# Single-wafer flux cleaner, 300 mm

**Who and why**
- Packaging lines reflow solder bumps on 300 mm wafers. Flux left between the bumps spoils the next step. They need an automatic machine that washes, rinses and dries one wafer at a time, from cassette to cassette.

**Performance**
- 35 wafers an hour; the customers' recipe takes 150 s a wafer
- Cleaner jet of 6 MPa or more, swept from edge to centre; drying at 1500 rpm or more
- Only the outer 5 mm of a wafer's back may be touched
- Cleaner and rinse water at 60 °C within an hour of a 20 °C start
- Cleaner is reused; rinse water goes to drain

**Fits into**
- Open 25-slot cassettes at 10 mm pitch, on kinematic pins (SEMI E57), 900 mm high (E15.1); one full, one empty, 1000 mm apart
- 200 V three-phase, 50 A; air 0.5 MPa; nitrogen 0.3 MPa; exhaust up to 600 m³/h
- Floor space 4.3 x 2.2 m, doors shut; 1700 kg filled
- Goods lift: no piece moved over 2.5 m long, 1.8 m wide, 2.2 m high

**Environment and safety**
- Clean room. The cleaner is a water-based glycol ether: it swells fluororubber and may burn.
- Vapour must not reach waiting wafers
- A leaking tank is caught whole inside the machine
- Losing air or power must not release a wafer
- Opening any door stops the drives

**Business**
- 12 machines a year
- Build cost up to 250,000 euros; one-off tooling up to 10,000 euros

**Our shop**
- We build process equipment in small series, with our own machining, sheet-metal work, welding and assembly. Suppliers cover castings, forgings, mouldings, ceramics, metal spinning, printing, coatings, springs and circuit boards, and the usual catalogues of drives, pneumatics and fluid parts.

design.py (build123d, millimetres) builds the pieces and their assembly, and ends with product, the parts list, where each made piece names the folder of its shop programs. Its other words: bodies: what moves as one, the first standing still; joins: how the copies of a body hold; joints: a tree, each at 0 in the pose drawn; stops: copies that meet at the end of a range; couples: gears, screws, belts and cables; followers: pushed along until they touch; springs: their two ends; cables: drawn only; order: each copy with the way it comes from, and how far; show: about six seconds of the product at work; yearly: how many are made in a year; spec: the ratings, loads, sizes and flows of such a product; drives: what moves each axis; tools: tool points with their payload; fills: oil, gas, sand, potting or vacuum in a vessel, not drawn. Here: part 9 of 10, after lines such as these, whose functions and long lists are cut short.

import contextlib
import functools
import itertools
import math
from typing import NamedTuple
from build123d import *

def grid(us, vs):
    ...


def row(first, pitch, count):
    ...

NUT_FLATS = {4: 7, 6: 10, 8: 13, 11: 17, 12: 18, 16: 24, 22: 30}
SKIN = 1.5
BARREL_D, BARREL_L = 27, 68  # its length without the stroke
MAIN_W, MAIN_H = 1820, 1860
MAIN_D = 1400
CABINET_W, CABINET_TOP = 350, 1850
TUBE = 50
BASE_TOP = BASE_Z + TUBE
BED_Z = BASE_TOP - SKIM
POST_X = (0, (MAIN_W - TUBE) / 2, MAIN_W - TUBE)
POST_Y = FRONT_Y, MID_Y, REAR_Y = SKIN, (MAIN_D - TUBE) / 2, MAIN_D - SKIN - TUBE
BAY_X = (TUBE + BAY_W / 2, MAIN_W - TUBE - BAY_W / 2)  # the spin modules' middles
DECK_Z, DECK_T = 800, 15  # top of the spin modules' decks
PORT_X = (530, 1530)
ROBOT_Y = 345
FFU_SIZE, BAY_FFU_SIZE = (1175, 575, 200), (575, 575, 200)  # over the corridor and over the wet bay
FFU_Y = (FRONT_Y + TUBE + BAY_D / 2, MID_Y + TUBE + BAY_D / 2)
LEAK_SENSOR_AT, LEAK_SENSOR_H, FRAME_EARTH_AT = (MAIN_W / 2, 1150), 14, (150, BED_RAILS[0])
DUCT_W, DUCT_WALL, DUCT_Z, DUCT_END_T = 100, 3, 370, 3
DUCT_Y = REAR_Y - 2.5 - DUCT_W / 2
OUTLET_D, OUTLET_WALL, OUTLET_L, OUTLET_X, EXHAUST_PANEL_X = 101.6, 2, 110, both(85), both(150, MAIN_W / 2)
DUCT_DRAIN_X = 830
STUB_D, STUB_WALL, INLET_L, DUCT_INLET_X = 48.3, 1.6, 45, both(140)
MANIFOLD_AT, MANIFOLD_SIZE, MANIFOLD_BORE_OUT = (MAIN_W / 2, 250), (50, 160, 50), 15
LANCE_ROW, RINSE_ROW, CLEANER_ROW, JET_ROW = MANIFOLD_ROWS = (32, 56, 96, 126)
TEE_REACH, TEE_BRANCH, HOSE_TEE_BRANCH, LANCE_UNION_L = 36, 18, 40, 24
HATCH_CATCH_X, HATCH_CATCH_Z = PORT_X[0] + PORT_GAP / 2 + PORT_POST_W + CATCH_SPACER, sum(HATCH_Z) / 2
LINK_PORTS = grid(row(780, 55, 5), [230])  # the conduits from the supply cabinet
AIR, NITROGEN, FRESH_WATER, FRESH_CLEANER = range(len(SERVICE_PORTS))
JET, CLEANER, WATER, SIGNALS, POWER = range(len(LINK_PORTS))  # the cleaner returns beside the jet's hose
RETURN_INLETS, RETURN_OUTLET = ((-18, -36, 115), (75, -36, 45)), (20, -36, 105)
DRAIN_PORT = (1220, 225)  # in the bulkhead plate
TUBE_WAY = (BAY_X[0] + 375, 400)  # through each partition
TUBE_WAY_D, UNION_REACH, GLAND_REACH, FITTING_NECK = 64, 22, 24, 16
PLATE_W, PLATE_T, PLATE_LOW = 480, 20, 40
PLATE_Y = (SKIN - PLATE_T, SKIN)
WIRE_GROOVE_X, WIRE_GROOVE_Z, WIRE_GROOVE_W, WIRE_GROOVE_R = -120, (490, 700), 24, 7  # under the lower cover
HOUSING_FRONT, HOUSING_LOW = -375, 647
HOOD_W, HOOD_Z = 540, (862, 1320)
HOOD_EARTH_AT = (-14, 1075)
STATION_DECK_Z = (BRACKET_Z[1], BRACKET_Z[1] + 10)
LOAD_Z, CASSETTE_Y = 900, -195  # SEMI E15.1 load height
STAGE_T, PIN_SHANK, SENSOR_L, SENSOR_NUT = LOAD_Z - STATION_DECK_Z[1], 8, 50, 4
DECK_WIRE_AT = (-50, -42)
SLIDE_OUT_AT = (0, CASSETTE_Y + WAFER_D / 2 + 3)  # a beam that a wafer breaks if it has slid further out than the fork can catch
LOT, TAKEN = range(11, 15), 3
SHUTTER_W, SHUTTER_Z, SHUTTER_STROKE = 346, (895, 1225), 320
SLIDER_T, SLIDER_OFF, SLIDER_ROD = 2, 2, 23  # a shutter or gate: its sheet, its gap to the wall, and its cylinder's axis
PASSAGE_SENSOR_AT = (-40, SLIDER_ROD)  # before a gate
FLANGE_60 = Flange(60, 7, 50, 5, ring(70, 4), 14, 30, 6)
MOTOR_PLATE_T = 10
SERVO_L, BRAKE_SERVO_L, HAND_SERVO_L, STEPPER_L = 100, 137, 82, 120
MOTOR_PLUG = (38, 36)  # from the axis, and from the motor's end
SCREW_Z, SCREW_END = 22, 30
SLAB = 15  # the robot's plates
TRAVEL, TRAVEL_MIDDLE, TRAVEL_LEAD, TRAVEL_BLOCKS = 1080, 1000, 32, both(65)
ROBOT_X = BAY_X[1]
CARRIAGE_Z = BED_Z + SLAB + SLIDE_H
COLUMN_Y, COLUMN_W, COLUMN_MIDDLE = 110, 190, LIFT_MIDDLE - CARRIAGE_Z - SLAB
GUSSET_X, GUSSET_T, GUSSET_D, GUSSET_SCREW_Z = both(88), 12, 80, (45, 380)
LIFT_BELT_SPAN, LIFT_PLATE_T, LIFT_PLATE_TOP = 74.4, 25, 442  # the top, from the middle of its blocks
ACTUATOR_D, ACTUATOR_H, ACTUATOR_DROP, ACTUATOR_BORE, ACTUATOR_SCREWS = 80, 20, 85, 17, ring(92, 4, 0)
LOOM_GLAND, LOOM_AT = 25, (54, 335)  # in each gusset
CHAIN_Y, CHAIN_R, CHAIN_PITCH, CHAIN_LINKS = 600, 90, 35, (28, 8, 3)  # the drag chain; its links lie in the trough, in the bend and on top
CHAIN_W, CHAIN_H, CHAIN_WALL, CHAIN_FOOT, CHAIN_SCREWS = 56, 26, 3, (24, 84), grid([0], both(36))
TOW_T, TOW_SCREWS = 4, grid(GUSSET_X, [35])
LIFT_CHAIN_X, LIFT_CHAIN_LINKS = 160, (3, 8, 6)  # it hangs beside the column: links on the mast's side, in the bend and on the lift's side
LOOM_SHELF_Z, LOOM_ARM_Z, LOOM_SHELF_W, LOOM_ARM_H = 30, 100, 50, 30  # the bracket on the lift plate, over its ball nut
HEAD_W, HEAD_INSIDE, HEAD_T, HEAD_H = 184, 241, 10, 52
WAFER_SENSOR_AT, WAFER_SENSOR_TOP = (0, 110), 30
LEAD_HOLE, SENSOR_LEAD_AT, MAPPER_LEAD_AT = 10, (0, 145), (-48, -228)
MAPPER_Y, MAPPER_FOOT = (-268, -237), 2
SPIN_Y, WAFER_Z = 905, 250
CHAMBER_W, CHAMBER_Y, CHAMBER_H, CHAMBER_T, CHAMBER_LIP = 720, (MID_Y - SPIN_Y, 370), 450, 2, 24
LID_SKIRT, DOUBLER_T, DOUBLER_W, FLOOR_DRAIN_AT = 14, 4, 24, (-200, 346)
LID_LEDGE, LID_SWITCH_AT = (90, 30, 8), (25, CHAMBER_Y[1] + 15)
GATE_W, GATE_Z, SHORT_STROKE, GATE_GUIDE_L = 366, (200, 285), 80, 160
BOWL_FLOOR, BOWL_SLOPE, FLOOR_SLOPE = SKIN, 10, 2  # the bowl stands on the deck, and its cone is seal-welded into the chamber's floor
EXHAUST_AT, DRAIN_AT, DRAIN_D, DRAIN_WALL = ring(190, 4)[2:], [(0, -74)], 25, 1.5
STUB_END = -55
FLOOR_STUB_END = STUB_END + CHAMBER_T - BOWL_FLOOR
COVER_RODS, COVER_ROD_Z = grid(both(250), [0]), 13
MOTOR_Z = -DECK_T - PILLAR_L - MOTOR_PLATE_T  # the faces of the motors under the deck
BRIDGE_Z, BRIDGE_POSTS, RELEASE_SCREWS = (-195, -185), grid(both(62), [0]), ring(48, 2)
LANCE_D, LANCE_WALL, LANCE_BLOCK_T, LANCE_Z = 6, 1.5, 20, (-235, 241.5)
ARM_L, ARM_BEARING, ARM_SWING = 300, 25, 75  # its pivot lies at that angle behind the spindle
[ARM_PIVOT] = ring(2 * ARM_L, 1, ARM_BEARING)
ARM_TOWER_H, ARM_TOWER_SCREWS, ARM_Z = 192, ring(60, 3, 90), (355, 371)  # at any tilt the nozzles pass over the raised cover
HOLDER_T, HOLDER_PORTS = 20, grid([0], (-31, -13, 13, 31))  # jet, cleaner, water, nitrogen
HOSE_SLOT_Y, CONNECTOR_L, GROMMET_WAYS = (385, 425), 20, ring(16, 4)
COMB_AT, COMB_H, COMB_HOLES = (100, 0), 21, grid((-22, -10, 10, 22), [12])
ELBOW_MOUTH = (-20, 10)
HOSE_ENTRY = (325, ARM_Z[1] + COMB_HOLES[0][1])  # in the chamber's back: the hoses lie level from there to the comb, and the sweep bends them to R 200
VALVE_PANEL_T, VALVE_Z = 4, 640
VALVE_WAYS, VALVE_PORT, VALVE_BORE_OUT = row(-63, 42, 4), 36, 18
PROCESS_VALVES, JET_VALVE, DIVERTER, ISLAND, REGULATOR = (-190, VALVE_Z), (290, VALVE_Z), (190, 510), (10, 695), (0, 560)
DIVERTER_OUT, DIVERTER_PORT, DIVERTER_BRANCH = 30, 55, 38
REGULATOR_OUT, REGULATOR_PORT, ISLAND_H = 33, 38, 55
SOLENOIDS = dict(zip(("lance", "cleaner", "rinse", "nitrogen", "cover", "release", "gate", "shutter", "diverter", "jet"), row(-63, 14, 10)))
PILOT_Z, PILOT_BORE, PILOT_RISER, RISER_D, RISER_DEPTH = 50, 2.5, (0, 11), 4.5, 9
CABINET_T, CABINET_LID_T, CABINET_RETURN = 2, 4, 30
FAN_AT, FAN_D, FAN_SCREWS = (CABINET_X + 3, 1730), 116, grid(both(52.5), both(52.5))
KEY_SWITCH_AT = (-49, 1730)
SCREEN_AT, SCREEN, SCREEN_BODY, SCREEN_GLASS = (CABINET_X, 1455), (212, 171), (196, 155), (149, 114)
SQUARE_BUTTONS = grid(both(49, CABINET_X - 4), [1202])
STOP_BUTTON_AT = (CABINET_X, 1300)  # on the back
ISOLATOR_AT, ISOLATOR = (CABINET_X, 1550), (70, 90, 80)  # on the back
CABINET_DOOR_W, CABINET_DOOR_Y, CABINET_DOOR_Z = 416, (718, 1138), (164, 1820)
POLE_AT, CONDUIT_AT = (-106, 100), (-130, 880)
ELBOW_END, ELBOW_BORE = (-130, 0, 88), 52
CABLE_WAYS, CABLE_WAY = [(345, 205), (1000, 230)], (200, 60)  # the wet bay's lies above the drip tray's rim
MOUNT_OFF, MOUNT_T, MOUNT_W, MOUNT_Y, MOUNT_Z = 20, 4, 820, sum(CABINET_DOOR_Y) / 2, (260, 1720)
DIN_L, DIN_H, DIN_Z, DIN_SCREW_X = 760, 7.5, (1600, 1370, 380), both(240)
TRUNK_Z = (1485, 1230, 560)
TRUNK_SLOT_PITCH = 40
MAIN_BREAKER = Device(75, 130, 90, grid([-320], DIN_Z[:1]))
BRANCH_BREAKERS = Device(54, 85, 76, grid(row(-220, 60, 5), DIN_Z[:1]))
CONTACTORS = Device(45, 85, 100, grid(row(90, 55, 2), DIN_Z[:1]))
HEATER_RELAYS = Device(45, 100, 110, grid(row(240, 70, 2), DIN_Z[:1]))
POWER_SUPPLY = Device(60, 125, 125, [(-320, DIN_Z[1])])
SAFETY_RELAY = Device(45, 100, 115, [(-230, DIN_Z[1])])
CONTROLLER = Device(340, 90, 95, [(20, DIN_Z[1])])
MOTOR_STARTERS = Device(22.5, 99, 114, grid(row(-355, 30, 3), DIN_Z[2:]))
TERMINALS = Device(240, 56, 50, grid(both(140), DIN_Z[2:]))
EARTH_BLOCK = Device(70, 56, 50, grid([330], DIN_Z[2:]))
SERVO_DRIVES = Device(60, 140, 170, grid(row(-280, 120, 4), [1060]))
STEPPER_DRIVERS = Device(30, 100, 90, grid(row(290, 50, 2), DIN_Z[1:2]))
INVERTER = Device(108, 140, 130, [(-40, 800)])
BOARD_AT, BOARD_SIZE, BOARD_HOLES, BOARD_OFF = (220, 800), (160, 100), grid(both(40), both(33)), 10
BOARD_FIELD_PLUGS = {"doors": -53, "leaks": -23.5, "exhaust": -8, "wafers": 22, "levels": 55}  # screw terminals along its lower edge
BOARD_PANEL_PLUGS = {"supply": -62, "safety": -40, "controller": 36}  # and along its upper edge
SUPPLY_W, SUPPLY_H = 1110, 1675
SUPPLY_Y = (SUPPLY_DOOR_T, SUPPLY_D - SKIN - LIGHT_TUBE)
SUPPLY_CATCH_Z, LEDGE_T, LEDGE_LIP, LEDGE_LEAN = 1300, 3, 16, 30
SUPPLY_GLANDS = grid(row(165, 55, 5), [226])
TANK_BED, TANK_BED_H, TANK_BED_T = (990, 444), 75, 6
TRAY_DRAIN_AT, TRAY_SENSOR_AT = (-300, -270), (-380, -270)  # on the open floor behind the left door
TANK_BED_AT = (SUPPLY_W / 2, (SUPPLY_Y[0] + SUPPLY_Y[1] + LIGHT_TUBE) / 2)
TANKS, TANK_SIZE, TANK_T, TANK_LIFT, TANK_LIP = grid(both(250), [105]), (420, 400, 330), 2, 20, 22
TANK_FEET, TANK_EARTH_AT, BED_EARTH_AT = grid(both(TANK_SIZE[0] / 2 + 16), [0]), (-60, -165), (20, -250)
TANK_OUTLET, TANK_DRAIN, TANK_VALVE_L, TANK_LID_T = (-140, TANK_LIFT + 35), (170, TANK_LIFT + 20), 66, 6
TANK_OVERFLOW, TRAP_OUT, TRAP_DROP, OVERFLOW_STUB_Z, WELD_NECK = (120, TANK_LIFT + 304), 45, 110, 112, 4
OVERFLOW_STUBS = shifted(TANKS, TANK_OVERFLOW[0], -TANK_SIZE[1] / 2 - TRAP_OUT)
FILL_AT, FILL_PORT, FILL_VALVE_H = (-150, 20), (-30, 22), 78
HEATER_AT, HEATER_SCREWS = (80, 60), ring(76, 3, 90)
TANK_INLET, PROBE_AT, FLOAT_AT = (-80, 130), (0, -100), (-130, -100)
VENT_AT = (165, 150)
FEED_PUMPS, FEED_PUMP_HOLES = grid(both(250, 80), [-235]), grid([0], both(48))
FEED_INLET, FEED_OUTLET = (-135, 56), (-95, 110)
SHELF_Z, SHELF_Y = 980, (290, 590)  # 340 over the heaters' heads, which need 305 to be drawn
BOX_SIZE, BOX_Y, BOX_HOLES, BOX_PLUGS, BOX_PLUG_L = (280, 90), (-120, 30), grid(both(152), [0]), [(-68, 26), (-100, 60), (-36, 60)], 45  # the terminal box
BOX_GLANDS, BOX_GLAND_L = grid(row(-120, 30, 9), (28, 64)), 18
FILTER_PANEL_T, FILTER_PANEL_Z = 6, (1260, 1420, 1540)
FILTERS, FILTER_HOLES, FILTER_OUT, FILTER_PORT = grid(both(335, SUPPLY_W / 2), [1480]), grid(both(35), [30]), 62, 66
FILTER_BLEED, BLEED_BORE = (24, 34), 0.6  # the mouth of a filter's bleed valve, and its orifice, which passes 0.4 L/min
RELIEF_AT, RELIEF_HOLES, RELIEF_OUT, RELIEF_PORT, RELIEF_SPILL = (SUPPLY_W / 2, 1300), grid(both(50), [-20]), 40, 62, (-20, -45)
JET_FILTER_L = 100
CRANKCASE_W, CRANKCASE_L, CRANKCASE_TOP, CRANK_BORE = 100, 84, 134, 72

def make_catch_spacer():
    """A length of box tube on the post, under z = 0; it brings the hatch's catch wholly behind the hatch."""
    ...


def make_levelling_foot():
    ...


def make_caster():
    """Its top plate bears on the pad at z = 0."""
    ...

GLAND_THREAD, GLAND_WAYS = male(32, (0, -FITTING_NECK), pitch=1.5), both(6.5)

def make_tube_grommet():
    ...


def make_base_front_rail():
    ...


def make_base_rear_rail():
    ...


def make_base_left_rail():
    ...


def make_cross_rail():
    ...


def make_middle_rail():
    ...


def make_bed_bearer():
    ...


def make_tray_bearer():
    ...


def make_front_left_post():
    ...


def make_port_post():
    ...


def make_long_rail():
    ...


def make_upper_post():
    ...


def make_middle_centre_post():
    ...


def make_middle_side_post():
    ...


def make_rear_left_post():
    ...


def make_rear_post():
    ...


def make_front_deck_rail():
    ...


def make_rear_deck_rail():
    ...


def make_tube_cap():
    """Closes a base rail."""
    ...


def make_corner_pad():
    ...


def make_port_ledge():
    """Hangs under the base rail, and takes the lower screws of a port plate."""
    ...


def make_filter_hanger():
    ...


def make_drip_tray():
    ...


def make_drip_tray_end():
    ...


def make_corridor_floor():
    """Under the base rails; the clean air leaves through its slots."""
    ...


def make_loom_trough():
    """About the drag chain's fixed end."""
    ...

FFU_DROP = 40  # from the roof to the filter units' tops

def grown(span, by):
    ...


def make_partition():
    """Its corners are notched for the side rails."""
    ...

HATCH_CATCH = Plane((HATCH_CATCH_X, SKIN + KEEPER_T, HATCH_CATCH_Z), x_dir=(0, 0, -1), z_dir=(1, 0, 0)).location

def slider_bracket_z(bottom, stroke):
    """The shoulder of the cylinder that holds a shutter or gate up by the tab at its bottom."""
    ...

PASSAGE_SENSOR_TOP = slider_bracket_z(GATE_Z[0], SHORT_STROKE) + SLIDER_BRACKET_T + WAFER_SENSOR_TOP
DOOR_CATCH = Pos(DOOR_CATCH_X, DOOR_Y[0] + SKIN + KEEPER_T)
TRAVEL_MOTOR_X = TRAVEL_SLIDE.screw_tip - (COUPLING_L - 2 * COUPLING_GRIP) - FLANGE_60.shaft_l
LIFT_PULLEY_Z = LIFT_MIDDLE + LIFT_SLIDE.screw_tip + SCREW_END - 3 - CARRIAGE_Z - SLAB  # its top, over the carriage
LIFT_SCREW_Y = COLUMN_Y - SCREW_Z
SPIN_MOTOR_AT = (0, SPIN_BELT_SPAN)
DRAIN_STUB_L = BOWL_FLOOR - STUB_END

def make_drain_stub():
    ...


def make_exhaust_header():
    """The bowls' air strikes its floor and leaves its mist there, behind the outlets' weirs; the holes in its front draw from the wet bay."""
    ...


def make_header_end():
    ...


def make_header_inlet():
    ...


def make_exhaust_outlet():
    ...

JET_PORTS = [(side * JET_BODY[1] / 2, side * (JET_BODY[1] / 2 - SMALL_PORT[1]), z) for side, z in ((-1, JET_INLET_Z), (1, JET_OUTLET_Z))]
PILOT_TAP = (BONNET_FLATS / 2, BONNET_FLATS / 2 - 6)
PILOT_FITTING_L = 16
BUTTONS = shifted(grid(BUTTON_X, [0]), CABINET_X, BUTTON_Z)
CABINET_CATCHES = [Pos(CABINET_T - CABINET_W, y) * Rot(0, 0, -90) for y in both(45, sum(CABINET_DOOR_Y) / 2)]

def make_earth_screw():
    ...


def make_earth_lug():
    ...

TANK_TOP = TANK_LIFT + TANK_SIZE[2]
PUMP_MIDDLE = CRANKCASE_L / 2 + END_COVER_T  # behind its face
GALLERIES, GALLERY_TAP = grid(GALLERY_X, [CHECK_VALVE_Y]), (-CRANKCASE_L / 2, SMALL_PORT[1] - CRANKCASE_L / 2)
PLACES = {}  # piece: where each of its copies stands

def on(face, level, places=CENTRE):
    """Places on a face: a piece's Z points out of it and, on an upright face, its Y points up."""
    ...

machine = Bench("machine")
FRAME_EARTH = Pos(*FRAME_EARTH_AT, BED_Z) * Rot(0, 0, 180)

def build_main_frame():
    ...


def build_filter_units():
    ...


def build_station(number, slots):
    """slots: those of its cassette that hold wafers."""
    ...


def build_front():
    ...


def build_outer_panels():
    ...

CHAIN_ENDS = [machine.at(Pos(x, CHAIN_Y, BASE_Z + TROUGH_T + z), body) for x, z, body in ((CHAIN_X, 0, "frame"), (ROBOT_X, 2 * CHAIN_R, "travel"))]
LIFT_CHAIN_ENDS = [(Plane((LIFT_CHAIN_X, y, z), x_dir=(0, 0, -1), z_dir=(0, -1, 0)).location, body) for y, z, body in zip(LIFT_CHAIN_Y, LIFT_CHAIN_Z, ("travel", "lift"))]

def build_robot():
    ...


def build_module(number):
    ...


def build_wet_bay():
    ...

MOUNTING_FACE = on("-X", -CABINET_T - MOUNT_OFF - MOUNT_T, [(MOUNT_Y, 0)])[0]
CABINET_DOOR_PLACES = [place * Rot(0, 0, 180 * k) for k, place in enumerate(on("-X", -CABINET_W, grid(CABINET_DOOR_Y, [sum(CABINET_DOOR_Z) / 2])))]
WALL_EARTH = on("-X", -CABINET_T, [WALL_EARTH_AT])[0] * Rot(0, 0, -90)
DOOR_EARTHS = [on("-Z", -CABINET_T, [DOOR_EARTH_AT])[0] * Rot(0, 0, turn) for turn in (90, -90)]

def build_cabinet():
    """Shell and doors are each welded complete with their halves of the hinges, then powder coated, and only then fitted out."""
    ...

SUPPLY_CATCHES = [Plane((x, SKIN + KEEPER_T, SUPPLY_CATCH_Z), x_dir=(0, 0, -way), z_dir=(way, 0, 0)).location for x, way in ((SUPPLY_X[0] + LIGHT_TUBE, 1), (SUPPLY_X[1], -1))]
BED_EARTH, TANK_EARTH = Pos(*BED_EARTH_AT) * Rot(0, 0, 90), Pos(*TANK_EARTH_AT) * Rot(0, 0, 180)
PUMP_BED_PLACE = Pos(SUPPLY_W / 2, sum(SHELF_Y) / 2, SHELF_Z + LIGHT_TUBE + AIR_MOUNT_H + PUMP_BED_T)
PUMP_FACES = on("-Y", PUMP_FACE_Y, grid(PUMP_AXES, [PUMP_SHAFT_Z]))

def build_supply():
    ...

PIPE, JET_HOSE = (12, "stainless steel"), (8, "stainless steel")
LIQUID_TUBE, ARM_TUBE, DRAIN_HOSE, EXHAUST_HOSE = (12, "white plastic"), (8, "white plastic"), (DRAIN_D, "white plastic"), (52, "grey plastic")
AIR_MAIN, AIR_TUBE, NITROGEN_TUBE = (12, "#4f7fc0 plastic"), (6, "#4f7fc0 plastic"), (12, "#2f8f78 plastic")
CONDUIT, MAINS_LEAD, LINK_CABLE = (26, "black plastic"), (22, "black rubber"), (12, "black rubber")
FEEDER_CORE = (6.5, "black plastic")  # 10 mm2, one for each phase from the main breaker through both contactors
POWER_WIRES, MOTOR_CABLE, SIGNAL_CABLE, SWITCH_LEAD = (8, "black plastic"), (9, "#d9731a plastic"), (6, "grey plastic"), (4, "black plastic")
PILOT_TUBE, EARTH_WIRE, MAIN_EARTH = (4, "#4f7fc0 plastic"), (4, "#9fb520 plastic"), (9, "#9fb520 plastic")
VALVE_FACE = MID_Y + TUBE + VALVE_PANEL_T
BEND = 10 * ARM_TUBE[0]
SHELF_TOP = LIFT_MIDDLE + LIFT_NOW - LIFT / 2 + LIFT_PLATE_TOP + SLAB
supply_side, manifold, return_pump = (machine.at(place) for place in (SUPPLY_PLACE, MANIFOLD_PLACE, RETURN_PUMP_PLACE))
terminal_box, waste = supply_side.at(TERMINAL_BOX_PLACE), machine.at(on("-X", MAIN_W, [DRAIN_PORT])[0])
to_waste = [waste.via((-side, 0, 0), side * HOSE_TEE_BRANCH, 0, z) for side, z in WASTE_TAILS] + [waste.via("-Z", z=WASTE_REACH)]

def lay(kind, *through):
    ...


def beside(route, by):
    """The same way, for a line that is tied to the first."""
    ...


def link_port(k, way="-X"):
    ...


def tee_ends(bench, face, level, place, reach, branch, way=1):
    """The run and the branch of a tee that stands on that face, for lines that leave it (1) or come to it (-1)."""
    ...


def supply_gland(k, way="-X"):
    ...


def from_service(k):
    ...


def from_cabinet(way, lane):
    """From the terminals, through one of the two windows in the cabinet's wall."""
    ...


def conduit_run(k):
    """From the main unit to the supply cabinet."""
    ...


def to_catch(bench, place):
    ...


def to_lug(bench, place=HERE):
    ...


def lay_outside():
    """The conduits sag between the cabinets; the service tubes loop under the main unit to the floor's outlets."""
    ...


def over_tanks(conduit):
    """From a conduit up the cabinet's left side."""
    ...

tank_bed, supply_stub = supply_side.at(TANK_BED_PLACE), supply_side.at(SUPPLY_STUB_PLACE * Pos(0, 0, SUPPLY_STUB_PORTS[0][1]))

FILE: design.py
tank_lids = [tank_bed.at(Pos(*place, TANK_TOP + TANK_T + TANK_LID_T)) for place in TANKS]


def lay_supply():
    back, (cleaner, water) = SUPPLY_Y[1] - FILTER_PANEL_T, tank_lids
    filters = [supply_side.at(Pos(x, back - FILTER_OUT, z)) for x, z in FILTERS]
    head = supply_side.at(PUMP_BED_PLACE * PUMP_FACES[1] * Pos(0, CRANKCASE_TOP, GALLERY_TAP[0] - PUMP_MIDDLE))
    suction, delivery = head.at(Pos(*GALLERIES[0])), head.at(Pos(*GALLERIES[1], -CONNECTOR_L))
    _, branch = tee_ends(suction, "-Z", 0, (0, 0), TEE_REACH, TEE_BRANCH)
    outlets = ((branch, suction.via("-X", -320, 30, 30)), (filters[1].via("+X", FILTER_PORT), filters[1].via("-Y", FILTER_PORT + 110, -110)))
    for tank, lid, place, strainer, outlet, conduit in zip(TANKS, tank_lids, FEED_PUMPS, filters, outlets, (CLEANER, WATER)):
        pump = tank_bed.at(Pos(*place))
        lay(PIPE, tank_bed.at(Pos(*tank)).via("-Y", TANK_OUTLET[0], -TANK_SIZE[1] / 2 - TANK_VALVE_L, TANK_OUTLET[1]), pump.via("+X", FEED_INLET[0], 0, FEED_INLET[1]))
        lay(PIPE, pump.via("+Z", FEED_OUTLET[0], 0, FEED_OUTLET[1]), pump.via("+Z", FEED_OUTLET[0], 0, 1000), strainer.via("+Y", -FILTER_PORT - 60, -60),
            strainer.via("+X", -FILTER_PORT))
        lay(LIQUID_TUBE, *over_tanks(conduit), lid.via("+Y", FILL_AT[0] - 70, -60, 70), lid.via("+X", FILL_AT[0] + FILL_PORT[0], FILL_AT[1], FILL_PORT[1]))
        lay(LIQUID_TUBE, *outlet, supply_side.via("-Z", 130, SUPPLY_GLANDS[conduit][0] - 60, 1100), supply_side.via("-Z", 130, SUPPLY_GLANDS[conduit][0] - 40, 360), supply_gland(conduit))
    for place in OVERFLOW_STUBS:
        lay(DRAIN_HOSE, tank_bed.via("-Z", *place, TANK_OVERFLOW[1] - TRAP_DROP), supply_side.at(Pos(*TANK_BED_AT)).via("-Z", *place, OVERFLOW_STUB_Z + DRAIN_STUB_L))
    spill, returned = tee_ends(cleaner, "+Z", 0, TANK_INLET, TEE_REACH, TEE_BRANCH, -1)
    lay(LIQUID_TUBE, *over_tanks(JET), cleaner.via("+Y", -225, -30, 130), returned)
    lay(LIQUID_TUBE, cleaner.via("+Z", *VENT_AT, UNION_REACH), supply_stub.via("+Y", 0, -OUTLET_D / 2 - UNION_REACH))
    lay(ARM_TUBE, filters[1].via("+X", FILTER_BLEED[0], 0, FILTER_BLEED[1]), *(filters[1].via("-Z", FILTER_PORT + 76, 10, z) for z in (-90, -700)),
        water.via("-X", 20, TANK_INLET[1], 120), water.via("-Z", *TANK_INLET, CONNECTOR_L))  # a trickle keeps the water from standing
    relief = supply_side.at(Pos(RELIEF_AT[0], back - RELIEF_OUT, RELIEF_AT[1]))
    lay(LIQUID_TUBE, filters[0].via("+X", FILTER_PORT), suction.via("+Z", z=-TEE_REACH))
    lay(JET_HOSE, delivery.via("-Z"), delivery.via("-Z", 0, 10, -140), relief.via("-X", RELIEF_PORT))
    lay(PIPE, relief.via("-Z", RELIEF_SPILL[0], 0, RELIEF_SPILL[1]), relief.via("-Z", RELIEF_SPILL[0], 0, -480), spill)
    lay(JET_HOSE, relief.via("-X", -RELIEF_PORT - JET_FILTER_L), relief.via((-1, -2, 0), -RELIEF_PORT - 200, -110, 20),
        supply_side.via("-Z", 100, SUPPLY_GLANDS[JET][0], SHELF_Z), supply_side.via("-Z", 100, SUPPLY_GLANDS[JET][0], 320), supply_gland(JET))


def lay_supply_wiring():
    """Each cable leaves the terminal box by a gland of its own, in the order in which their ends lie from left to right."""
    runs, bed = [], tank_bed
    for lid, place in zip(tank_lids, FEED_PUMPS):
        runs.append((MOTOR_CABLE, bed.at(Pos(*place)).via("-Z", 40, 0, FEED_INLET[1] + 40)))
        for kind, (x, y), top in ((MOTOR_CABLE, HEATER_AT, 65), (SIGNAL_CABLE, PROBE_AT, 45), (SIGNAL_CABLE, FLOAT_AT, 45), (SIGNAL_CABLE, FILL_AT, FILL_VALVE_H)):
            runs.append((kind, lid.via("+Y", x, y - 70, top + 80), lid.via("-Z", x, y, top)))
        runs.append((EARTH_WIRE, lid.via("-Z", TANK_EARTH_AT[0] - 70, TANK_EARTH_AT[1] - 10, 70), to_lug(lid, TANK_EARTH)))
    runs.append((EARTH_WIRE, bed.via("-Z", BED_EARTH_AT[0], BED_EARTH_AT[1] + 50, 60), to_lug(bed, BED_EARTH)))
    runs.append((SIGNAL_CABLE, *(bed.via("-Z", *TRAY_SENSOR_AT, z) for z in (420, LEAK_SENSOR_H - TANK_BED_H))))
    for place, side in zip(SUPPLY_CATCHES, (-1, 1)):
        runs.append((SWITCH_LEAD, supply_side.via((side, 0, 0), SUPPLY_W / 2 + side * 300, 120, 790), supply_side.via("+Z", SUPPLY_W / 2 + side * 495, 90, SUPPLY_CATCH_Z - 100),
            to_catch(supply_side, place)))
    motor = supply_side.at(PUMP_BED_PLACE * PUMP_FACES[0])
    runs.append((MOTOR_CABLE, supply_side.via("-X", 330, 230, 790), supply_side.via("+Z", 200, 235, SHELF_Z + 60), motor.via("+X", -40, 105, -118)))
    runs.append((SIGNAL_CABLE, supply_side.via("+Y", 540, 480, 790), supply_side.via("+Z", 490, 720, SHELF_Z), supply_stub.via("+X", -30, OUTLET_D / 2 + 28)))
    for (x, out), (kind, *way) in zip(BOX_GLANDS, sorted(runs, key=lambda run: run[-1][1]), strict=True):
        lay(kind, terminal_box.via("-Y", x, BOX_Y[0] - BOX_GLAND_L, out), *way)


def lay_module(number):
    """All from the middle of the bay."""
    bay = machine.at(Pos(BAY_X[number - 1], 0))
    module, ports_y = bay.at(Pos(0, SPIN_Y, DECK_Z)), VALVE_FACE + VALVE_BORE_OUT
    gland = module.at(Pos(HOSE_ENTRY[0], CHAMBER_Y[1], HOSE_ENTRY[1]))
    arm = module.at(Pos(*ARM_PIVOT, HOSE_ENTRY[1]) * Rot(0, 0, -90), f"arm {number}")
    comb = module.at(Pos(*ARM_PIVOT, ARM_Z[1]) * Rot(0, 0, -90), f"arm {number}")
    lance_x, *valve_x = [PROCESS_VALVES[0] + x for x in VALVE_WAYS]

    side, jet_valve = 2 * number - 3, bay.at(on("+Y", VALVE_FACE, [JET_VALVE])[0])

    def valve_port(kind, x, way):
        """The inlet (-1) or the outlet (1) of the valve at x."""
        mouth, _, out = JET_PORTS[way > 0]
        return jet_valve.via("+Y", 0, mouth + way * CONNECTOR_L, out) if kind == JET_HOSE else bay.via("+Z", x, ports_y, VALVE_Z + way * VALVE_PORT)

    for kind, x, level in ((JET_HOSE, JET_VALVE[0], JET_ROW), (ARM_TUBE, valve_x[0], CLEANER_ROW), (ARM_TUBE, valve_x[1], RINSE_ROW), (ARM_TUBE, lance_x, LANCE_ROW)):
        z = MANIFOLD_AT[1] + level
        lay(kind, manifold.via((-side, 0, 0), -side * (MANIFOLD_SIZE[0] / 2 + CONNECTOR_L), level, MANIFOLD_BORE_OUT),
            bay.via((side, 0, 0), x - side * BEND, MID_Y + TUBE + MANIFOLD_BORE_OUT - 4, z), bay.via("+Z", x, ports_y, z + BEND), valve_port(kind, x, -1))
    for k, (kind, x, (dx, dz)) in enumerate(zip((JET_HOSE, ARM_TUBE, ARM_TUBE, ARM_TUBE), (JET_VALVE[0], *valve_x), sorted(GROMMET_WAYS))):
        slot, under = (ARM_PIVOT[0] + 18 - 12 * k, sum(HOSE_SLOT_Y) / 2), VALVE_Z + VALVE_PORT + BEND - DECK_Z
        round_motors = module.via("+X", 0, 260 + 12 * (3 - k), under - BEND / 2) if k else module.via("+Y", ARM_PIVOT[0] + 85, ARM_PIVOT[1], under - BEND / 2)
        lay(kind, valve_port(kind, x, 1), bay.via("+Y", x, ports_y + BEND, DECK_Z + under), round_motors,
            module.via("+Z", *slot, -DECK_T), gland.via("+Z", dx, BEND + 14 + dz, -BEND - 10), gland.via("-Y", dx, 4, dz), gland.via("-Y", dx, -8, dz),
            comb.via("+X", COMB_AT[0] - 8, *COMB_HOLES[k]), comb.via("+X", COMB_AT[0] + 8, *COMB_HOLES[k]), arm.via("+X", ARM_L + ELBOW_MOUTH[0], HOLDER_PORTS[k][1]))
    lay(ARM_TUBE, bay.via("+Z", lance_x, ports_y, VALVE_Z + VALVE_PORT), bay.via("-Z", lance_x - BEND, ports_y + BEND, VALVE_Z),
        module.via("+X", -BEND, 0, LANCE_Z[0] - LANCE_UNION_L - BEND), module.via("+Z", z=LANCE_Z[0] - LANCE_UNION_L))

    for (x, y), inlet in zip(EXHAUST_AT, DUCT_INLET_X):
        lay(EXHAUST_HOSE, module.via("-Z", x, y, STUB_END), bay.via("+Y", inlet, 1060, 585), bay.via("-Z", inlet, DUCT_Y, DUCT_Z + DUCT_W / 2 + INLET_L))
    diverter = bay.at(Pos(DIVERTER[0], VALVE_FACE + DIVERTER_OUT, DIVERTER[1]))
    lay(DRAIN_HOSE, module.via("-Z", *DRAIN_AT[0], STUB_END), diverter.via((1, -0.4, -0.5), -95, 45, 145), diverter.via("-Z", z=DIVERTER_PORT))
    falling = [diverter.via((1, 1, -0.5), 150, 140, -70), return_pump.via("-Z", *RETURN_INLETS[0])], [return_pump.via("-X", *RETURN_INLETS[1])]
    lay(DRAIN_HOSE, diverter.via("+X", DIVERTER_BRANCH), *falling[number - 1])
    waste_y, waste_z = DRAIN_PORT
    falling = [diverter.via((1, 1, -0.2), 110, 250, -190), machine.via("+X", 1540, waste_y - 130, waste_z + 25), to_waste[3]], [diverter.via((0.3, 1, -0.3), 40, 160, -180), to_waste[2]]
    lay(DRAIN_HOSE, diverter.via("-Z", z=-DIVERTER_PORT), *falling[number - 1])
    falling = [machine.via("+X", x, waste_y + back, waste_z + over) for x, back, over in ((450, 10, 70), (DUCT_DRAIN_X, 35, 45), (1620, 80, 5))] + [to_waste[1]], to_waste[-1:]
    lay(DRAIN_HOSE, module.via("-Z", *FLOOR_DRAIN_AT, FLOOR_STUB_END), bay.via("-Z", FLOOR_DRAIN_AT[0], waste_y, DUCT_Z + DUCT_W / 2), *falling[number - 1])

    island = bay.at(Pos(ISLAND[0], VALVE_FACE + ISLAND_H, ISLAND[1]))
    track_end = POST_X[2] + 20 * number - 20
    way_x, way_z = TUBE_WAY[0] - BAY_X[0], TUBE_WAY[1]
    corridor = bay.via("-Z", 110, ports_y + 60, 560), bay.via("+X", way_x - 120, ports_y + 120, way_z), bay.via("-Y", way_x - 7, MID_Y, way_z + 12)
    to_gate = [*corridor, bay.via("-X", way_x - 50, MID_Y - 40, way_z + 30), bay.via("+Z", -70, MID_Y - 40, 680)]

    def barrel_ports(bench, side, x, y, shoulder, stroke):
        """The two air ports of a round cylinder, and the lead of its reed switches."""
        end = shoulder - BARREL_L - stroke
        return [bench.via((-side, 0, 0), x + side * out, y, z) for out, z in ((22, end + 10), (22, shoulder - 10), (BARREL_D / 2, end + 35))]

    # Both cylinders of the splash cover hang on one solenoid, by twin fittings
    for job, (route, ports) in zip(("cover", "release", "cover", "gate", "shutter"), (
            ([], barrel_ports(module, 1, *COVER_RODS[0], -DECK_T, SHORT_STROKE)),
            ([], [module.via("+Y", 0, -22.5, BRIDGE_Z[1] + z) for z in (10, 40, 25)]),
            ([module.via("+X", 150, -40, -170), module.via("+X", 280, -40, -160), module.via("+Y", COVER_RODS[1][0] + 70, -20, -150)],
                barrel_ports(module, 1, *COVER_RODS[1], -DECK_T, SHORT_STROKE)),
            (to_gate, barrel_ports(module, -1, 0, CHAMBER_Y[0] - SLIDER_ROD, slider_bracket_z(GATE_Z[0], SHORT_STROKE), SHORT_STROKE)),
            ([*corridor, *[machine.via("+X", x + way_x + 18, MID_Y - 30, way_z + 30) for x in BAY_X[number - 1:]],
                *[machine.via("-Y", track_end, y, way_z + 30) for y in (MID_Y - 80, 145)], machine.via("-X", track_end - 60, 70, 330),
                machine.via("-X", PORT_X[number - 1] + 120, 70, 260)],
                barrel_ports(machine, 1, PORT_X[number - 1], SKIN + SLIDER_ROD, slider_bracket_z(SHUTTER_Z[0], SHUTTER_STROKE), SHUTTER_STROKE)))):
        for kind, start, by, port in zip((AIR_TUBE, AIR_TUBE, SWITCH_LEAD), (-25, -15, 28), ((0, 0, 0), (5, 4, 5), (9, -2, -2)), ports):
            lay(kind, island.via((0, 1, -0.5), SOLENOIDS[job], 0, start), *beside(route, by), port)
    lay(SWITCH_LEAD, island.via((0, 1, -0.5), SOLENOIDS["gate"], 0, 18), *beside(to_gate[:-1], (-5, -4, -5)),
        *(module.via("+Z", -PASSAGE_SENSOR_AT[0], CHAMBER_Y[0] - SLIDER_ROD, z) for z in (-120, PASSAGE_SENSOR_TOP - SENSOR_L)))
    lay(SWITCH_LEAD, *from_cabinet(1, -5), bay.via("+X", 0, 1100, 250), module.via("+Z", ARM_PIVOT[0] - 30, 300, -330),
        *(module.via("+Z", ARM_PIVOT[0] - 30, sum(HOSE_SLOT_Y) / 2, z) for z in (-80, 20)), module.via("+Z", *LID_SWITCH_AT, CHAMBER_H - 1 - SENSOR_L))
    lay(SWITCH_LEAD, island.via("+Y", SOLENOIDS["nitrogen"], 0, 28), bay.via("-Y", REGULATOR[0], VALVE_FACE + 70, REGULATOR[1] + 40))
    pilots = [*((x, 64, VALVE_Z + 13) for x in (lance_x, *valve_x)), (DIVERTER[0], 100, DIVERTER[1])]
    for job, (valve, out, z) in zip(("lance", "cleaner", "rinse", "nitrogen", "diverter"), pilots):
        lay(PILOT_TUBE, island.via("+Y", SOLENOIDS[job]), bay.via("-Y", valve, VALVE_FACE + out, z))

    lay(PILOT_TUBE, island.via("+Y", SOLENOIDS["jet"]), jet_valve.via("-X", 30, 65, PILOT_Z + 15), jet_valve.via("-Y", 0, PILOT_TAP[0] + PILOT_FITTING_L, PILOT_Z))
    lane = 3 * number - 6
    lay(SIGNAL_CABLE, *from_cabinet(1, lane - 3), bay.via("+X", -330, 1040, 290), island.via((1, -1, 0), -63, 0, 20))
    for k, (x, y, length) in enumerate(((*SPIN_MOTOR_AT, SERVO_L), (*ARM_PIVOT, STEPPER_L))):
        lay(MOTOR_CABLE, *from_cabinet(1, lane + k + 3), bay.via("+X", x - 200, 1170 + 12 * (lane + k), 260), module.via("+Z", x, y + 100, MOTOR_Z - length - 40),
            module.via("-Y", x, y + MOTOR_PLUG[0], MOTOR_Z - length + MOTOR_PLUG[1]))

def lay_services():
    """The right bay's regulator sets the air, the left bay's the nitrogen."""
    nitrogen, air = (machine.at(Pos(x + REGULATOR[0], VALVE_FACE + REGULATOR_OUT, REGULATOR[1])) for x in BAY_X)
    lay(AIR_MAIN, from_service(AIR), air.via("-X", 230, 130, -150), air.via("-Y", 100, 60, -20), air.via("-X", REGULATOR_PORT))
    lay(NITROGEN_TUBE, from_service(NITROGEN), air.via("-X", 230, 150, -130), nitrogen.via("-X", 330, 150, -130), nitrogen.via("-Y", 100, 60, -20),
        nitrogen.via("-X", REGULATOR_PORT))
    (air_run, air_branch), (nitrogen_run, nitrogen_branch) = (tee_ends(gas, "-X", -REGULATOR_PORT, (0, 0), TEE_REACH, TEE_BRANCH) for gas in (air, nitrogen))
    air_ways = [air_run, air.via("-X", -200, 60, -20), nitrogen.via("-X", 280, 100, 20), nitrogen.via("-X", 0, 70, 50)], [air_branch, air.via("+Z", -56, 45, 40)]
    nitrogen_ways = [nitrogen_run], [nitrogen_branch, nitrogen.via("+X", 30, 90, -90), nitrogen.via("+X", 330, 110, -90), air.via("+Z", -127, 10, -40)]
    for x, air_way, nitrogen_way in zip(BAY_X, air_ways, nitrogen_ways):
        lay(AIR_MAIN, *air_way, machine.via("+Z", x + ISLAND[0] - 68, VALVE_FACE + 16, ISLAND[1] - 35))
        lay(NITROGEN_TUBE, *nitrogen_way, machine.via("+Z", x + PROCESS_VALVES[0] + VALVE_WAYS[-1], VALVE_FACE + VALVE_BORE_OUT, VALVE_Z - VALVE_PORT))
    for k, conduit in ((FRESH_WATER, WATER), (FRESH_CLEANER, CLEANER)):
        lay(LIQUID_TUBE, from_service(k), machine.via("-Z", POST_X[2] - 70, LINK_PORTS[conduit][0], 280), link_port(conduit, "+X"))
    lay(LIQUID_TUBE, return_pump.via("+Z", *RETURN_OUTLET), machine.via((0, -1, -0.4), 1620, 1030, 265), machine.via((1, -2, 0), 1650, 860, 260), link_port(JET, "+X"))
    lay(DRAIN_HOSE, machine.via("-Z", DUCT_DRAIN_X, DUCT_Y, DUCT_Z - DUCT_W / 2 + STUB_END - BOWL_FLOOR),
        machine.via("+X", DUCT_DRAIN_X + 110, DUCT_Y + 10, DRAIN_PORT[1] - 55), machine.via("+X", 1640, DRAIN_PORT[0] + 108, DRAIN_PORT[1]),
        to_waste[0])  # its dip is a water seal against the header's suction
    deep = MANIFOLD_SIZE[2]
    for kind, conduit, z, inlet in ((JET_HOSE, JET, 300, manifold.via("-Z", 0, JET_ROW, deep + CONNECTOR_L)),
            (LIQUID_TUBE, CLEANER, 280, manifold.via("-Z", 0, CLEANER_ROW, deep + UNION_REACH)),
            (LIQUID_TUBE, WATER, 185, manifold.via("+Y", 0, -UNION_REACH, MANIFOLD_BORE_OUT))):
        lay(kind, link_port(conduit), machine.via("-X", 1400, *LINK_PORTS[conduit]), machine.via("-X", MANIFOLD_AT[0] + 120, 880 - 40 * (conduit == WATER), z), inlet)


def lay_cabinet():
    plate = machine.at(MOUNTING_FACE)

    def terminals(device):
        """Of each copy: its middle, the edge that faces the nearest duct, and that duct."""
        for x, z in device.places:
            duct = min(TRUNK_Z, key=lambda level: abs(level - z))
            yield x, z + math.copysign(device.height / 2, duct - z), duct

    def lead(terminal, way):
        """From a terminal to the front end of its duct (way 1), or back (-1)."""
        x, edge, duct = terminal
        toward, level, slot = (0, way * math.copysign(1, duct - edge), 0), 16 + abs(x) / 10, TRUNK_SLOT_PITCH * round(x / TRUNK_SLOT_PITCH)
        return [plate.via(toward, x, edge, 14), plate.via(toward, slot, duct - way * 17 * toward[1], level), plate.via((way, 0, 0), slot + 20, duct, level),
            plate.via((way, 0, 0), DIN_L / 2, duct, level)][::way]

    def wire(sources, loads, kind=SIGNAL_CABLE):
        for source, load in grid(sources, loads):
            down = plate.via((0, load[2] - source[2], 1), DIN_L / 2 + 40, (source[2] + load[2]) / 2, 40)
            lay(kind, *lead(source, 1), down, *lead(load, -1))

    def board_plug(x, side):
        return BOARD_AT[0] + x, BOARD_AT[1] + side * BOARD_SIZE[1] / 2, TRUNK_Z[1 if side > 0 else 2]

    main, branches, contactors, relays, supply, safety, controller, starters, blocks, earth, servos, steppers, inverter = (list(terminals(device)) for device in (
        MAIN_BREAKER, BRANCH_BREAKERS, CONTACTORS, HEATER_RELAYS, POWER_SUPPLY, SAFETY_RELAY, CONTROLLER, MOTOR_STARTERS, TERMINALS, EARTH_BLOCK,
        SERVO_DRIVES, STEPPER_DRIVERS, INVERTER))
    elbow = machine.at(Pos(*CONDUIT_AT, CABINET_TOP))
    isolator = machine.at(Pos(ISOLATOR_AT[0], MAIN_D - CABINET_T - ISOLATOR[2] / 2, ISOLATOR_AT[1]))
    lay(MAINS_LEAD, elbow.via("+X", ELBOW_END[0] + 12, *ELBOW_END[1:]), elbow.via("-Z"), isolator.via("+Y", 0, -240, 200), isolator.via("-Z", z=ISOLATOR[1] / 2))
    lay(MAINS_LEAD, isolator.via("-Z", z=-ISOLATOR[1] / 2), isolator.via((-1, -2, 0), -35, -70, -125), isolator.via("+Z", -70, -140, -45), isolator.via("+Z", -70, -130, 115),
        isolator.via("+X", 22, -120, 205), plate.via("-Y", MAIN_BREAKER.places[0][0], DIN_Z[0] + MAIN_BREAKER.height / 2, 35))
    for ends, pole in grid(itertools.pairwise(main + contactors), row(-12, 12, 3)):
        source, load = ([(x + pole, edge, duct)] for x, edge, duct in ends)
        wire(source, load, FEEDER_CORE)
    for sources, loads in ((main, branches[2:3]), (contactors[1:], branches[:2] + branches[3:]), (branches[:1], servos),
            (branches[1:2], inverter + starters), (starters, blocks[:1]), (branches[3:4], relays[:1]), (branches[4:], relays[1:]), (branches[2:3], supply + blocks)):
        wire(sources, loads, POWER_WIRES)
    wire(supply, safety + controller + blocks[1:])
    wire(safety, contactors + steppers + blocks)
    wire(controller, servos + steppers + inverter + starters + blocks[1:])
    for device, x in zip((supply, safety, controller), BOARD_PANEL_PLUGS.values()):
        wire(device, [board_plug(x, 1)])
    wire([board_plug(x, -1) for x in BOARD_FIELD_PLUGS.values()], blocks[1:])
    wire(controller, relays)
    wire(servos[3:] + steppers + inverter + relays + controller, blocks[:1])
    wire(servos[:3], blocks[1:])
    wire(supply + servos + inverter, earth, EARTH_WIRE)
    lay(MAIN_EARTH, elbow.via("+X", ELBOW_END[0] + 12, -16, ELBOW_END[2]), elbow.via("-Z", 0, -16), plate.via("+X", 250, MOUNT_Z[1], 60),
        plate.via("-Y", DIN_L / 2 + 50, TRUNK_Z[0], 50), *lead(earth[0], -1))
    [(earth_x, earth_z)] = EARTH_BLOCK.places
    doors = [machine.at(door * lug, f"cabinet door {k}") for k, (door, lug) in enumerate(zip(CABINET_DOOR_PLACES, DOOR_EARTHS), 1)]
    slack = [machine.via("+Z", -CABINET_W + 70, y, 700) for y in grown(CABINET_DOOR_Y, CABINET_DOOR_W / 2)]
    ways = [plate.via("+X", MOUNT_W / 2 + 10, earth_z - 90, 20)], slack[:1], [machine.via("+Y", -200, MOUNT_Y, 260), slack[1]]
    for x, way, spot in zip(row(earth_x + 24, -16, 3), ways, (machine.at(WALL_EARTH), *doors)):
        lay(EARTH_WIRE, plate.via("-Y", x, earth_z - EARTH_BLOCK.height / 2, 25), *way, to_lug(spot))
    lay(EARTH_WIRE, plate.via("-Y", earth_x - 24, earth_z - EARTH_BLOCK.height / 2, 25), *beside(from_cabinet(0, -2)[1:], (0, 0, -14)), to_lug(machine, FRAME_EARTH))
    for place, depth in ((SCREEN_AT, 48), (FAN_AT, 40), *((place, 43) for place in (*BUTTONS, *SQUARE_BUTTONS, KEY_SWITCH_AT))):
        lay(SIGNAL_CABLE, *lead(safety[0] if place in SQUARE_BUTTONS else controller[0], 1), machine.via("-Y", place[0], depth, place[1]))
    lay(SIGNAL_CABLE, *lead(controller[0], 1), machine.via("+Z", *POLE_AT, CABINET_TOP - 16))
    lay(SIGNAL_CABLE, plate.via("+Z", *SAFETY_RELAY.places[0], SAFETY_RELAY.depth), machine.via("+Y", STOP_BUTTON_AT[0], MAIN_D - 44, STOP_BUTTON_AT[1]))
    for (x, z), place in zip(TERMINALS.places[::-1], CABINET_CATCHES):
        lay(SWITCH_LEAD, plate.via("-Y", x / 2, z - TERMINALS.height / 2, 25), to_catch(machine.at(Pos(0, 0, BASE_TOP + CABINET_LID_T)), place))


def lay_cables():
    low, high = GLAND_WAYS
    links = ((-2, 0, POWER, low), (-1, 0, POWER, high), (-3, 14, SIGNALS, high))  # heaters 7 x 2.5 mm2, motors 10 x 1.5 mm2, signals 32 x 0.25 mm2
    for (lane, rise, conduit, z), plug in zip(links, BOX_PLUGS, strict=True):
        start, *way = from_cabinet(1, lane)
        lay(LINK_CABLE, start, *beside(way, (0, 0, rise)), *beside([link_port(conduit, "+X"), *conduit_run(conduit), supply_gland(conduit, "+X")], (0, 0, z)),
            *(supply_side.via("+Z", 66 - z, SUPPLY_GLANDS[conduit][0], level) for level in (290, 700)), terminal_box.via("+X", -BOX_SIZE[0] / 2 - BOX_PLUG_L, *plug))
    lay(MOTOR_CABLE, *from_cabinet(1, -4), machine.via("+X", 1500, 1060, 240), return_pump.via("-Z", 0, 90, 80))
    lay(SIGNAL_CABLE, *from_cabinet(1, 2), machine.via("+X", 300, 1100, CABLE_WAYS[1][1]), machine.via("-Z", *LEAK_SENSOR_AT, BASE_TOP + SKIN + LEAK_SENSOR_H))
    lay(SIGNAL_CABLE, *from_cabinet(1, 5), machine.via("+X", 700, 1200, 290), machine.via("+Y", MAIN_W / 2, DUCT_Y - 30, DUCT_Z + DUCT_W / 2 + 30))
    for way, (y, size) in enumerate(zip(FFU_Y, (FFU_SIZE, BAY_FFU_SIZE))):
        lay(MOTOR_CABLE, *from_cabinet(way, 6), machine.via("+Z", TUBE / 2 + 10, y + 60, 260), machine.via("+Z", TUBE / 2 + 10, y + 60, 1550),
            machine.via("+X", (MAIN_W - size[0]) / 2, y, MAIN_H - FFU_DROP - 60))
    for k, x in enumerate(PORT_X):
        station, groove_y = machine.at(Pos(x, 0)), PLATE_Y[0] + PLATE_T / 4
        deck = station.at(Pos(0, 0, STATION_DECK_Z[1]))
        wire_hole = deck.at(Pos(*DECK_WIRE_AT))
        round_stage = [wire_hole.via("+Z", z=-8), wire_hole.via("-X", -16, 0, 8), wire_hole.via((-1, -0.3, 0), -100, 0, 5)]
        ends = ((SWITCH_LEAD, [station.via("+Z", 0, CASSETTE_Y, LOAD_Z + 1 - SENSOR_L)]), (SWITCH_LEAD, [*round_stage, to_catch(deck, DOOR_CATCH)]),
            (SWITCH_LEAD, [deck.via("+Z", *SLIDE_OUT_AT, WAFER_SENSOR_TOP - SENSOR_L)]),
            (EARTH_WIRE, [*round_stage, station.via("+Z", SKIN + 4 - HOOD_W / 2, HOOD_EARTH_AT[0], HOOD_EARTH_AT[1] - NUT_FLATS[4] / 2)]))
        for x, (kind, end) in zip(row(WIRE_GROOVE_X - 7.5, 5, 4), ends):
            lay(kind, *from_cabinet(0, k - 6), machine.via("+X", 220, 110 + 10 * k, 200), station.via("+X", x - 100, 110 + 10 * k, 200),
                station.via("+Z", x, groove_y, WIRE_GROOVE_Z[0] - 30), station.via("+Z", x, groove_y, HOUSING_LOW),
                station.via((0, -1, 2), x, PLATE_Y[0] - 12, WIRE_GROOVE_Z[1] - 5), *end)
    lay(SWITCH_LEAD, *from_cabinet(0, -4), machine.via("+X", 220, 130, 200), machine.via("+X", HATCH_CATCH_X - 100, 130, 200),
        *(machine.via("+Z", HATCH_CATCH_X + 11, 52, z) for z in (320, HATCH_CATCH_Z - 30)), to_catch(machine, HATCH_CATCH))
    lay(MOTOR_CABLE, *from_cabinet(0, 0), machine.via("+X", TRAVEL_MIDDLE + TRAVEL_MOTOR_X - SERVO_L, ROBOT_Y, BED_Z + SLAB + SCREW_Z))


def lay_robot():
    """Six cables lie side by side in the travel's chain, and five go on through the gussets' glands into the lift's chain.

    The head's four then rise along the turn's axis, through the actuator. They are torsion cables, and twist 165 degrees each way over the 450 between two glands."""
    carriage, lift, head = (machine.at(Pos(ROBOT_X, ROBOT_Y, z), body)
        for z, body in ((CARRIAGE_Z + SLAB, "travel"), (SHELF_TOP, "lift"), (SHELF_TOP + ACTUATOR_H, "turn")))
    fixed_end, moving_end = (end.at(Pos(0, 0, CHAIN_H / 2)) for end in CHAIN_ENDS)
    bend = moving_end.at(Pos(CHAIN_LINKS[2] * CHAIN_PITCH, 0, -CHAIN_R))
    left, inside, right, outside = (carriage.via("+X", x, COLUMN_Y + SLAB + LOOM_AT[0], LOOM_AT[1])
        for x in sorted((*grown(GUSSET_X, GUSSET_T / 2 + GLAND_REACH), *grown(GUSSET_X, GUSSET_T / 2 - FITTING_NECK))))

    def to_mast(y):
        return (*beside([*from_cabinet(0, 3), machine.via("+Y", 65, CHAIN_Y - 90, BASE_TOP + 25)], (0, y, 0)), fixed_end.via("+X", -250, y), fixed_end.via("+X", 0, y),
            bend.via("+X", 0, y, -CHAIN_R), bend.via("+Z", CHAIN_R, y), bend.via("-X", 0, y, CHAIN_R), moving_end.via("-X", -110, y),
            moving_end.via("+Z", -190, y / 2 - 35, 120), left, inside)

    brake_plug = LIFT_PULLEY_Z + 1 + MOTOR_PLATE_T + BRAKE_SERVO_L - MOTOR_PLUG[1]
    lay(MOTOR_CABLE, *to_mast(-15), carriage.via((0, -1, -1), 0, LIFT_SCREW_Y + LIFT_BELT_SPAN + FLANGE_60.square / 2, brake_plug))
    hanging, rising = (carriage.at(*end).at(Pos(0, 0, CHAIN_H / 2)) for end in LIFT_CHAIN_ENDS)
    loop, bracket = hanging.at(Pos(LIFT_CHAIN_LINKS[0] * CHAIN_PITCH, 0, CHAIN_R)), lift.at(Pos(0, 0, LOOM_SHELF_Z - LIFT_PLATE_TOP - SLAB))

    def to_lift(y):
        return (*to_mast(y), right, outside, hanging.via("+X", -10, y), loop.via("+X", 0, y, -CHAIN_R), loop.via("+Z", CHAIN_R, y), loop.via("-X", 0, y, CHAIN_R),
            rising.via("-X", -20, y))

    def to_head(y, strand):
        return (*to_lift(y), bracket.via("-Z", 70 + y, strand[1], -10), bracket.via("+Z", *strand, -FITTING_NECK), bracket.via("+Z", *strand, TOW_T + GLAND_REACH),
            lift.via("+Z", *strand, -ACTUATOR_DROP), head.via("+Z", *strand, 0), head.via("+Z", *strand, HEAD_T + GLAND_REACH))

    lay(MOTOR_CABLE, *to_lift(16), lift.via("+Z", 85, 25, -170), lift.via("-X", ACTUATOR_D / 2, 0, 20 - ACTUATOR_DROP))
    under_cover = HEAD_T + HEAD_H - 5
    for way in (-1, 1):
        lay(SIGNAL_CABLE, *to_head(7.5 * way, (0, 3.2 * way)), *(head.via((0, way, 0), 0, way * y, HEAD_T + z) for y, z in ((25, 40), (HEAD_INSIDE - HAND_SERVO_L, 36))))
    lay(SWITCH_LEAD, *to_head(2, (4.5, 0)), *(head.via("+Y", 15, y, under_cover) for y in (30, WAFER_SENSOR_AT[1])),
        *(head.via("-Z", *SENSOR_LEAD_AT, z) for z in (HEAD_T + 5, 2)), head.via("-Y", *WAFER_SENSOR_AT, HEAD_T + WAFER_SENSOR_TOP - SENSOR_L + 3))
    lay(SWITCH_LEAD, *to_head(-2, (-4.5, 0)), head.via("-Y", -10, -30, under_cover),
        *(head.via("-Y", MAPPER_LEAD_AT[0], MAPPER_LEAD_AT[1] + before, under_cover) for before in (80, 14)),
        head.via((0, -1, 2), *MAPPER_LEAD_AT, HEAD_T + HEAD_H + 1), head.via("+X", -30, sum(MAPPER_Y) / 2, HEAD_T + HEAD_H + 12))


build_main_frame()
build_wet_bay()
build_module(1)
build_module(2)
build_filter_units()
build_robot()
build_cabinet()
build_front()
build_station(1, LOT[TAKEN:])
build_station(2, [])
build_outer_panels()
build_supply()
lay_outside()
lay_supply()
lay_supply_wiring()
lay_module(1)
lay_module(2)
lay_services()
lay_cabinet()
lay_cables()
lay_robot()


def copies(maker):
    piece = maker()
    return [place * piece for place in PLACES[maker.piece]]


if __name__ == "__main__":
    assembly = Compound(children=[
        *copies(make_base_front_rail),  # Base front rail
        *copies(make_base_left_rail),  # Base left rail
        *copies(make_cross_rail),  # Cross rail
        *copies(make_base_rear_rail),  # Base rear rail
        *copies(make_middle_rail),  # Middle rail
        *copies(make_bed_bearer),  # Bed bearer
        *copies(make_tray_bearer),  # Tray bearer
        *copies(make_tube_cap),  # Tube cap
        *copies(make_corner_pad),  # Corner pad
        *copies(make_port_ledge),  # Port ledge
        *copies(make_corridor_floor),  # Corridor floor
        *copies(make_loom_trough),  # Loom trough
        *copies(make_drip_tray),  # Drip tray
        *copies(make_drip_tray_end),  # Drip tray end
        *copies(make_front_left_post),  # Front left post
        *copies(make_port_post),  # Port post
        *copies(make_long_rail),  # Long rail
        *copies(make_upper_post),  # Upper post
        *copies(make_middle_side_post),  # Middle side post
        *copies(make_middle_centre_post),  # Middle centre post
        *copies(make_rear_left_post),  # Rear left post
        *copies(make_rear_post),  # Rear post
        *copies(make_front_deck_rail),  # Front deck rail
        *copies(make_rear_deck_rail),  # Rear deck rail
        *copies(make_catch_spacer),  # Catch spacer
        *copies(make_partition),  # Partition
        *copies(make_tube_grommet),  # Tube grommet
        *copies(make_filter_hanger),  # Filter hanger
        *copies(make_caster),  # Caster
        *copies(make_levelling_foot),  # Levelling foot
        *copies(make_earth_lug),  # Earth lug
        *copies(make_earth_screw),  # Earth screw
        *copies(make_exhaust_header),  # Exhaust header
        *copies(make_header_end),  # Header end
        *copies(make_exhaust_outlet),  # Exhaust outlet
        *copies(make_drain_stub),  # Drain stub
        *copies(make_header_inlet),  # Header inlet
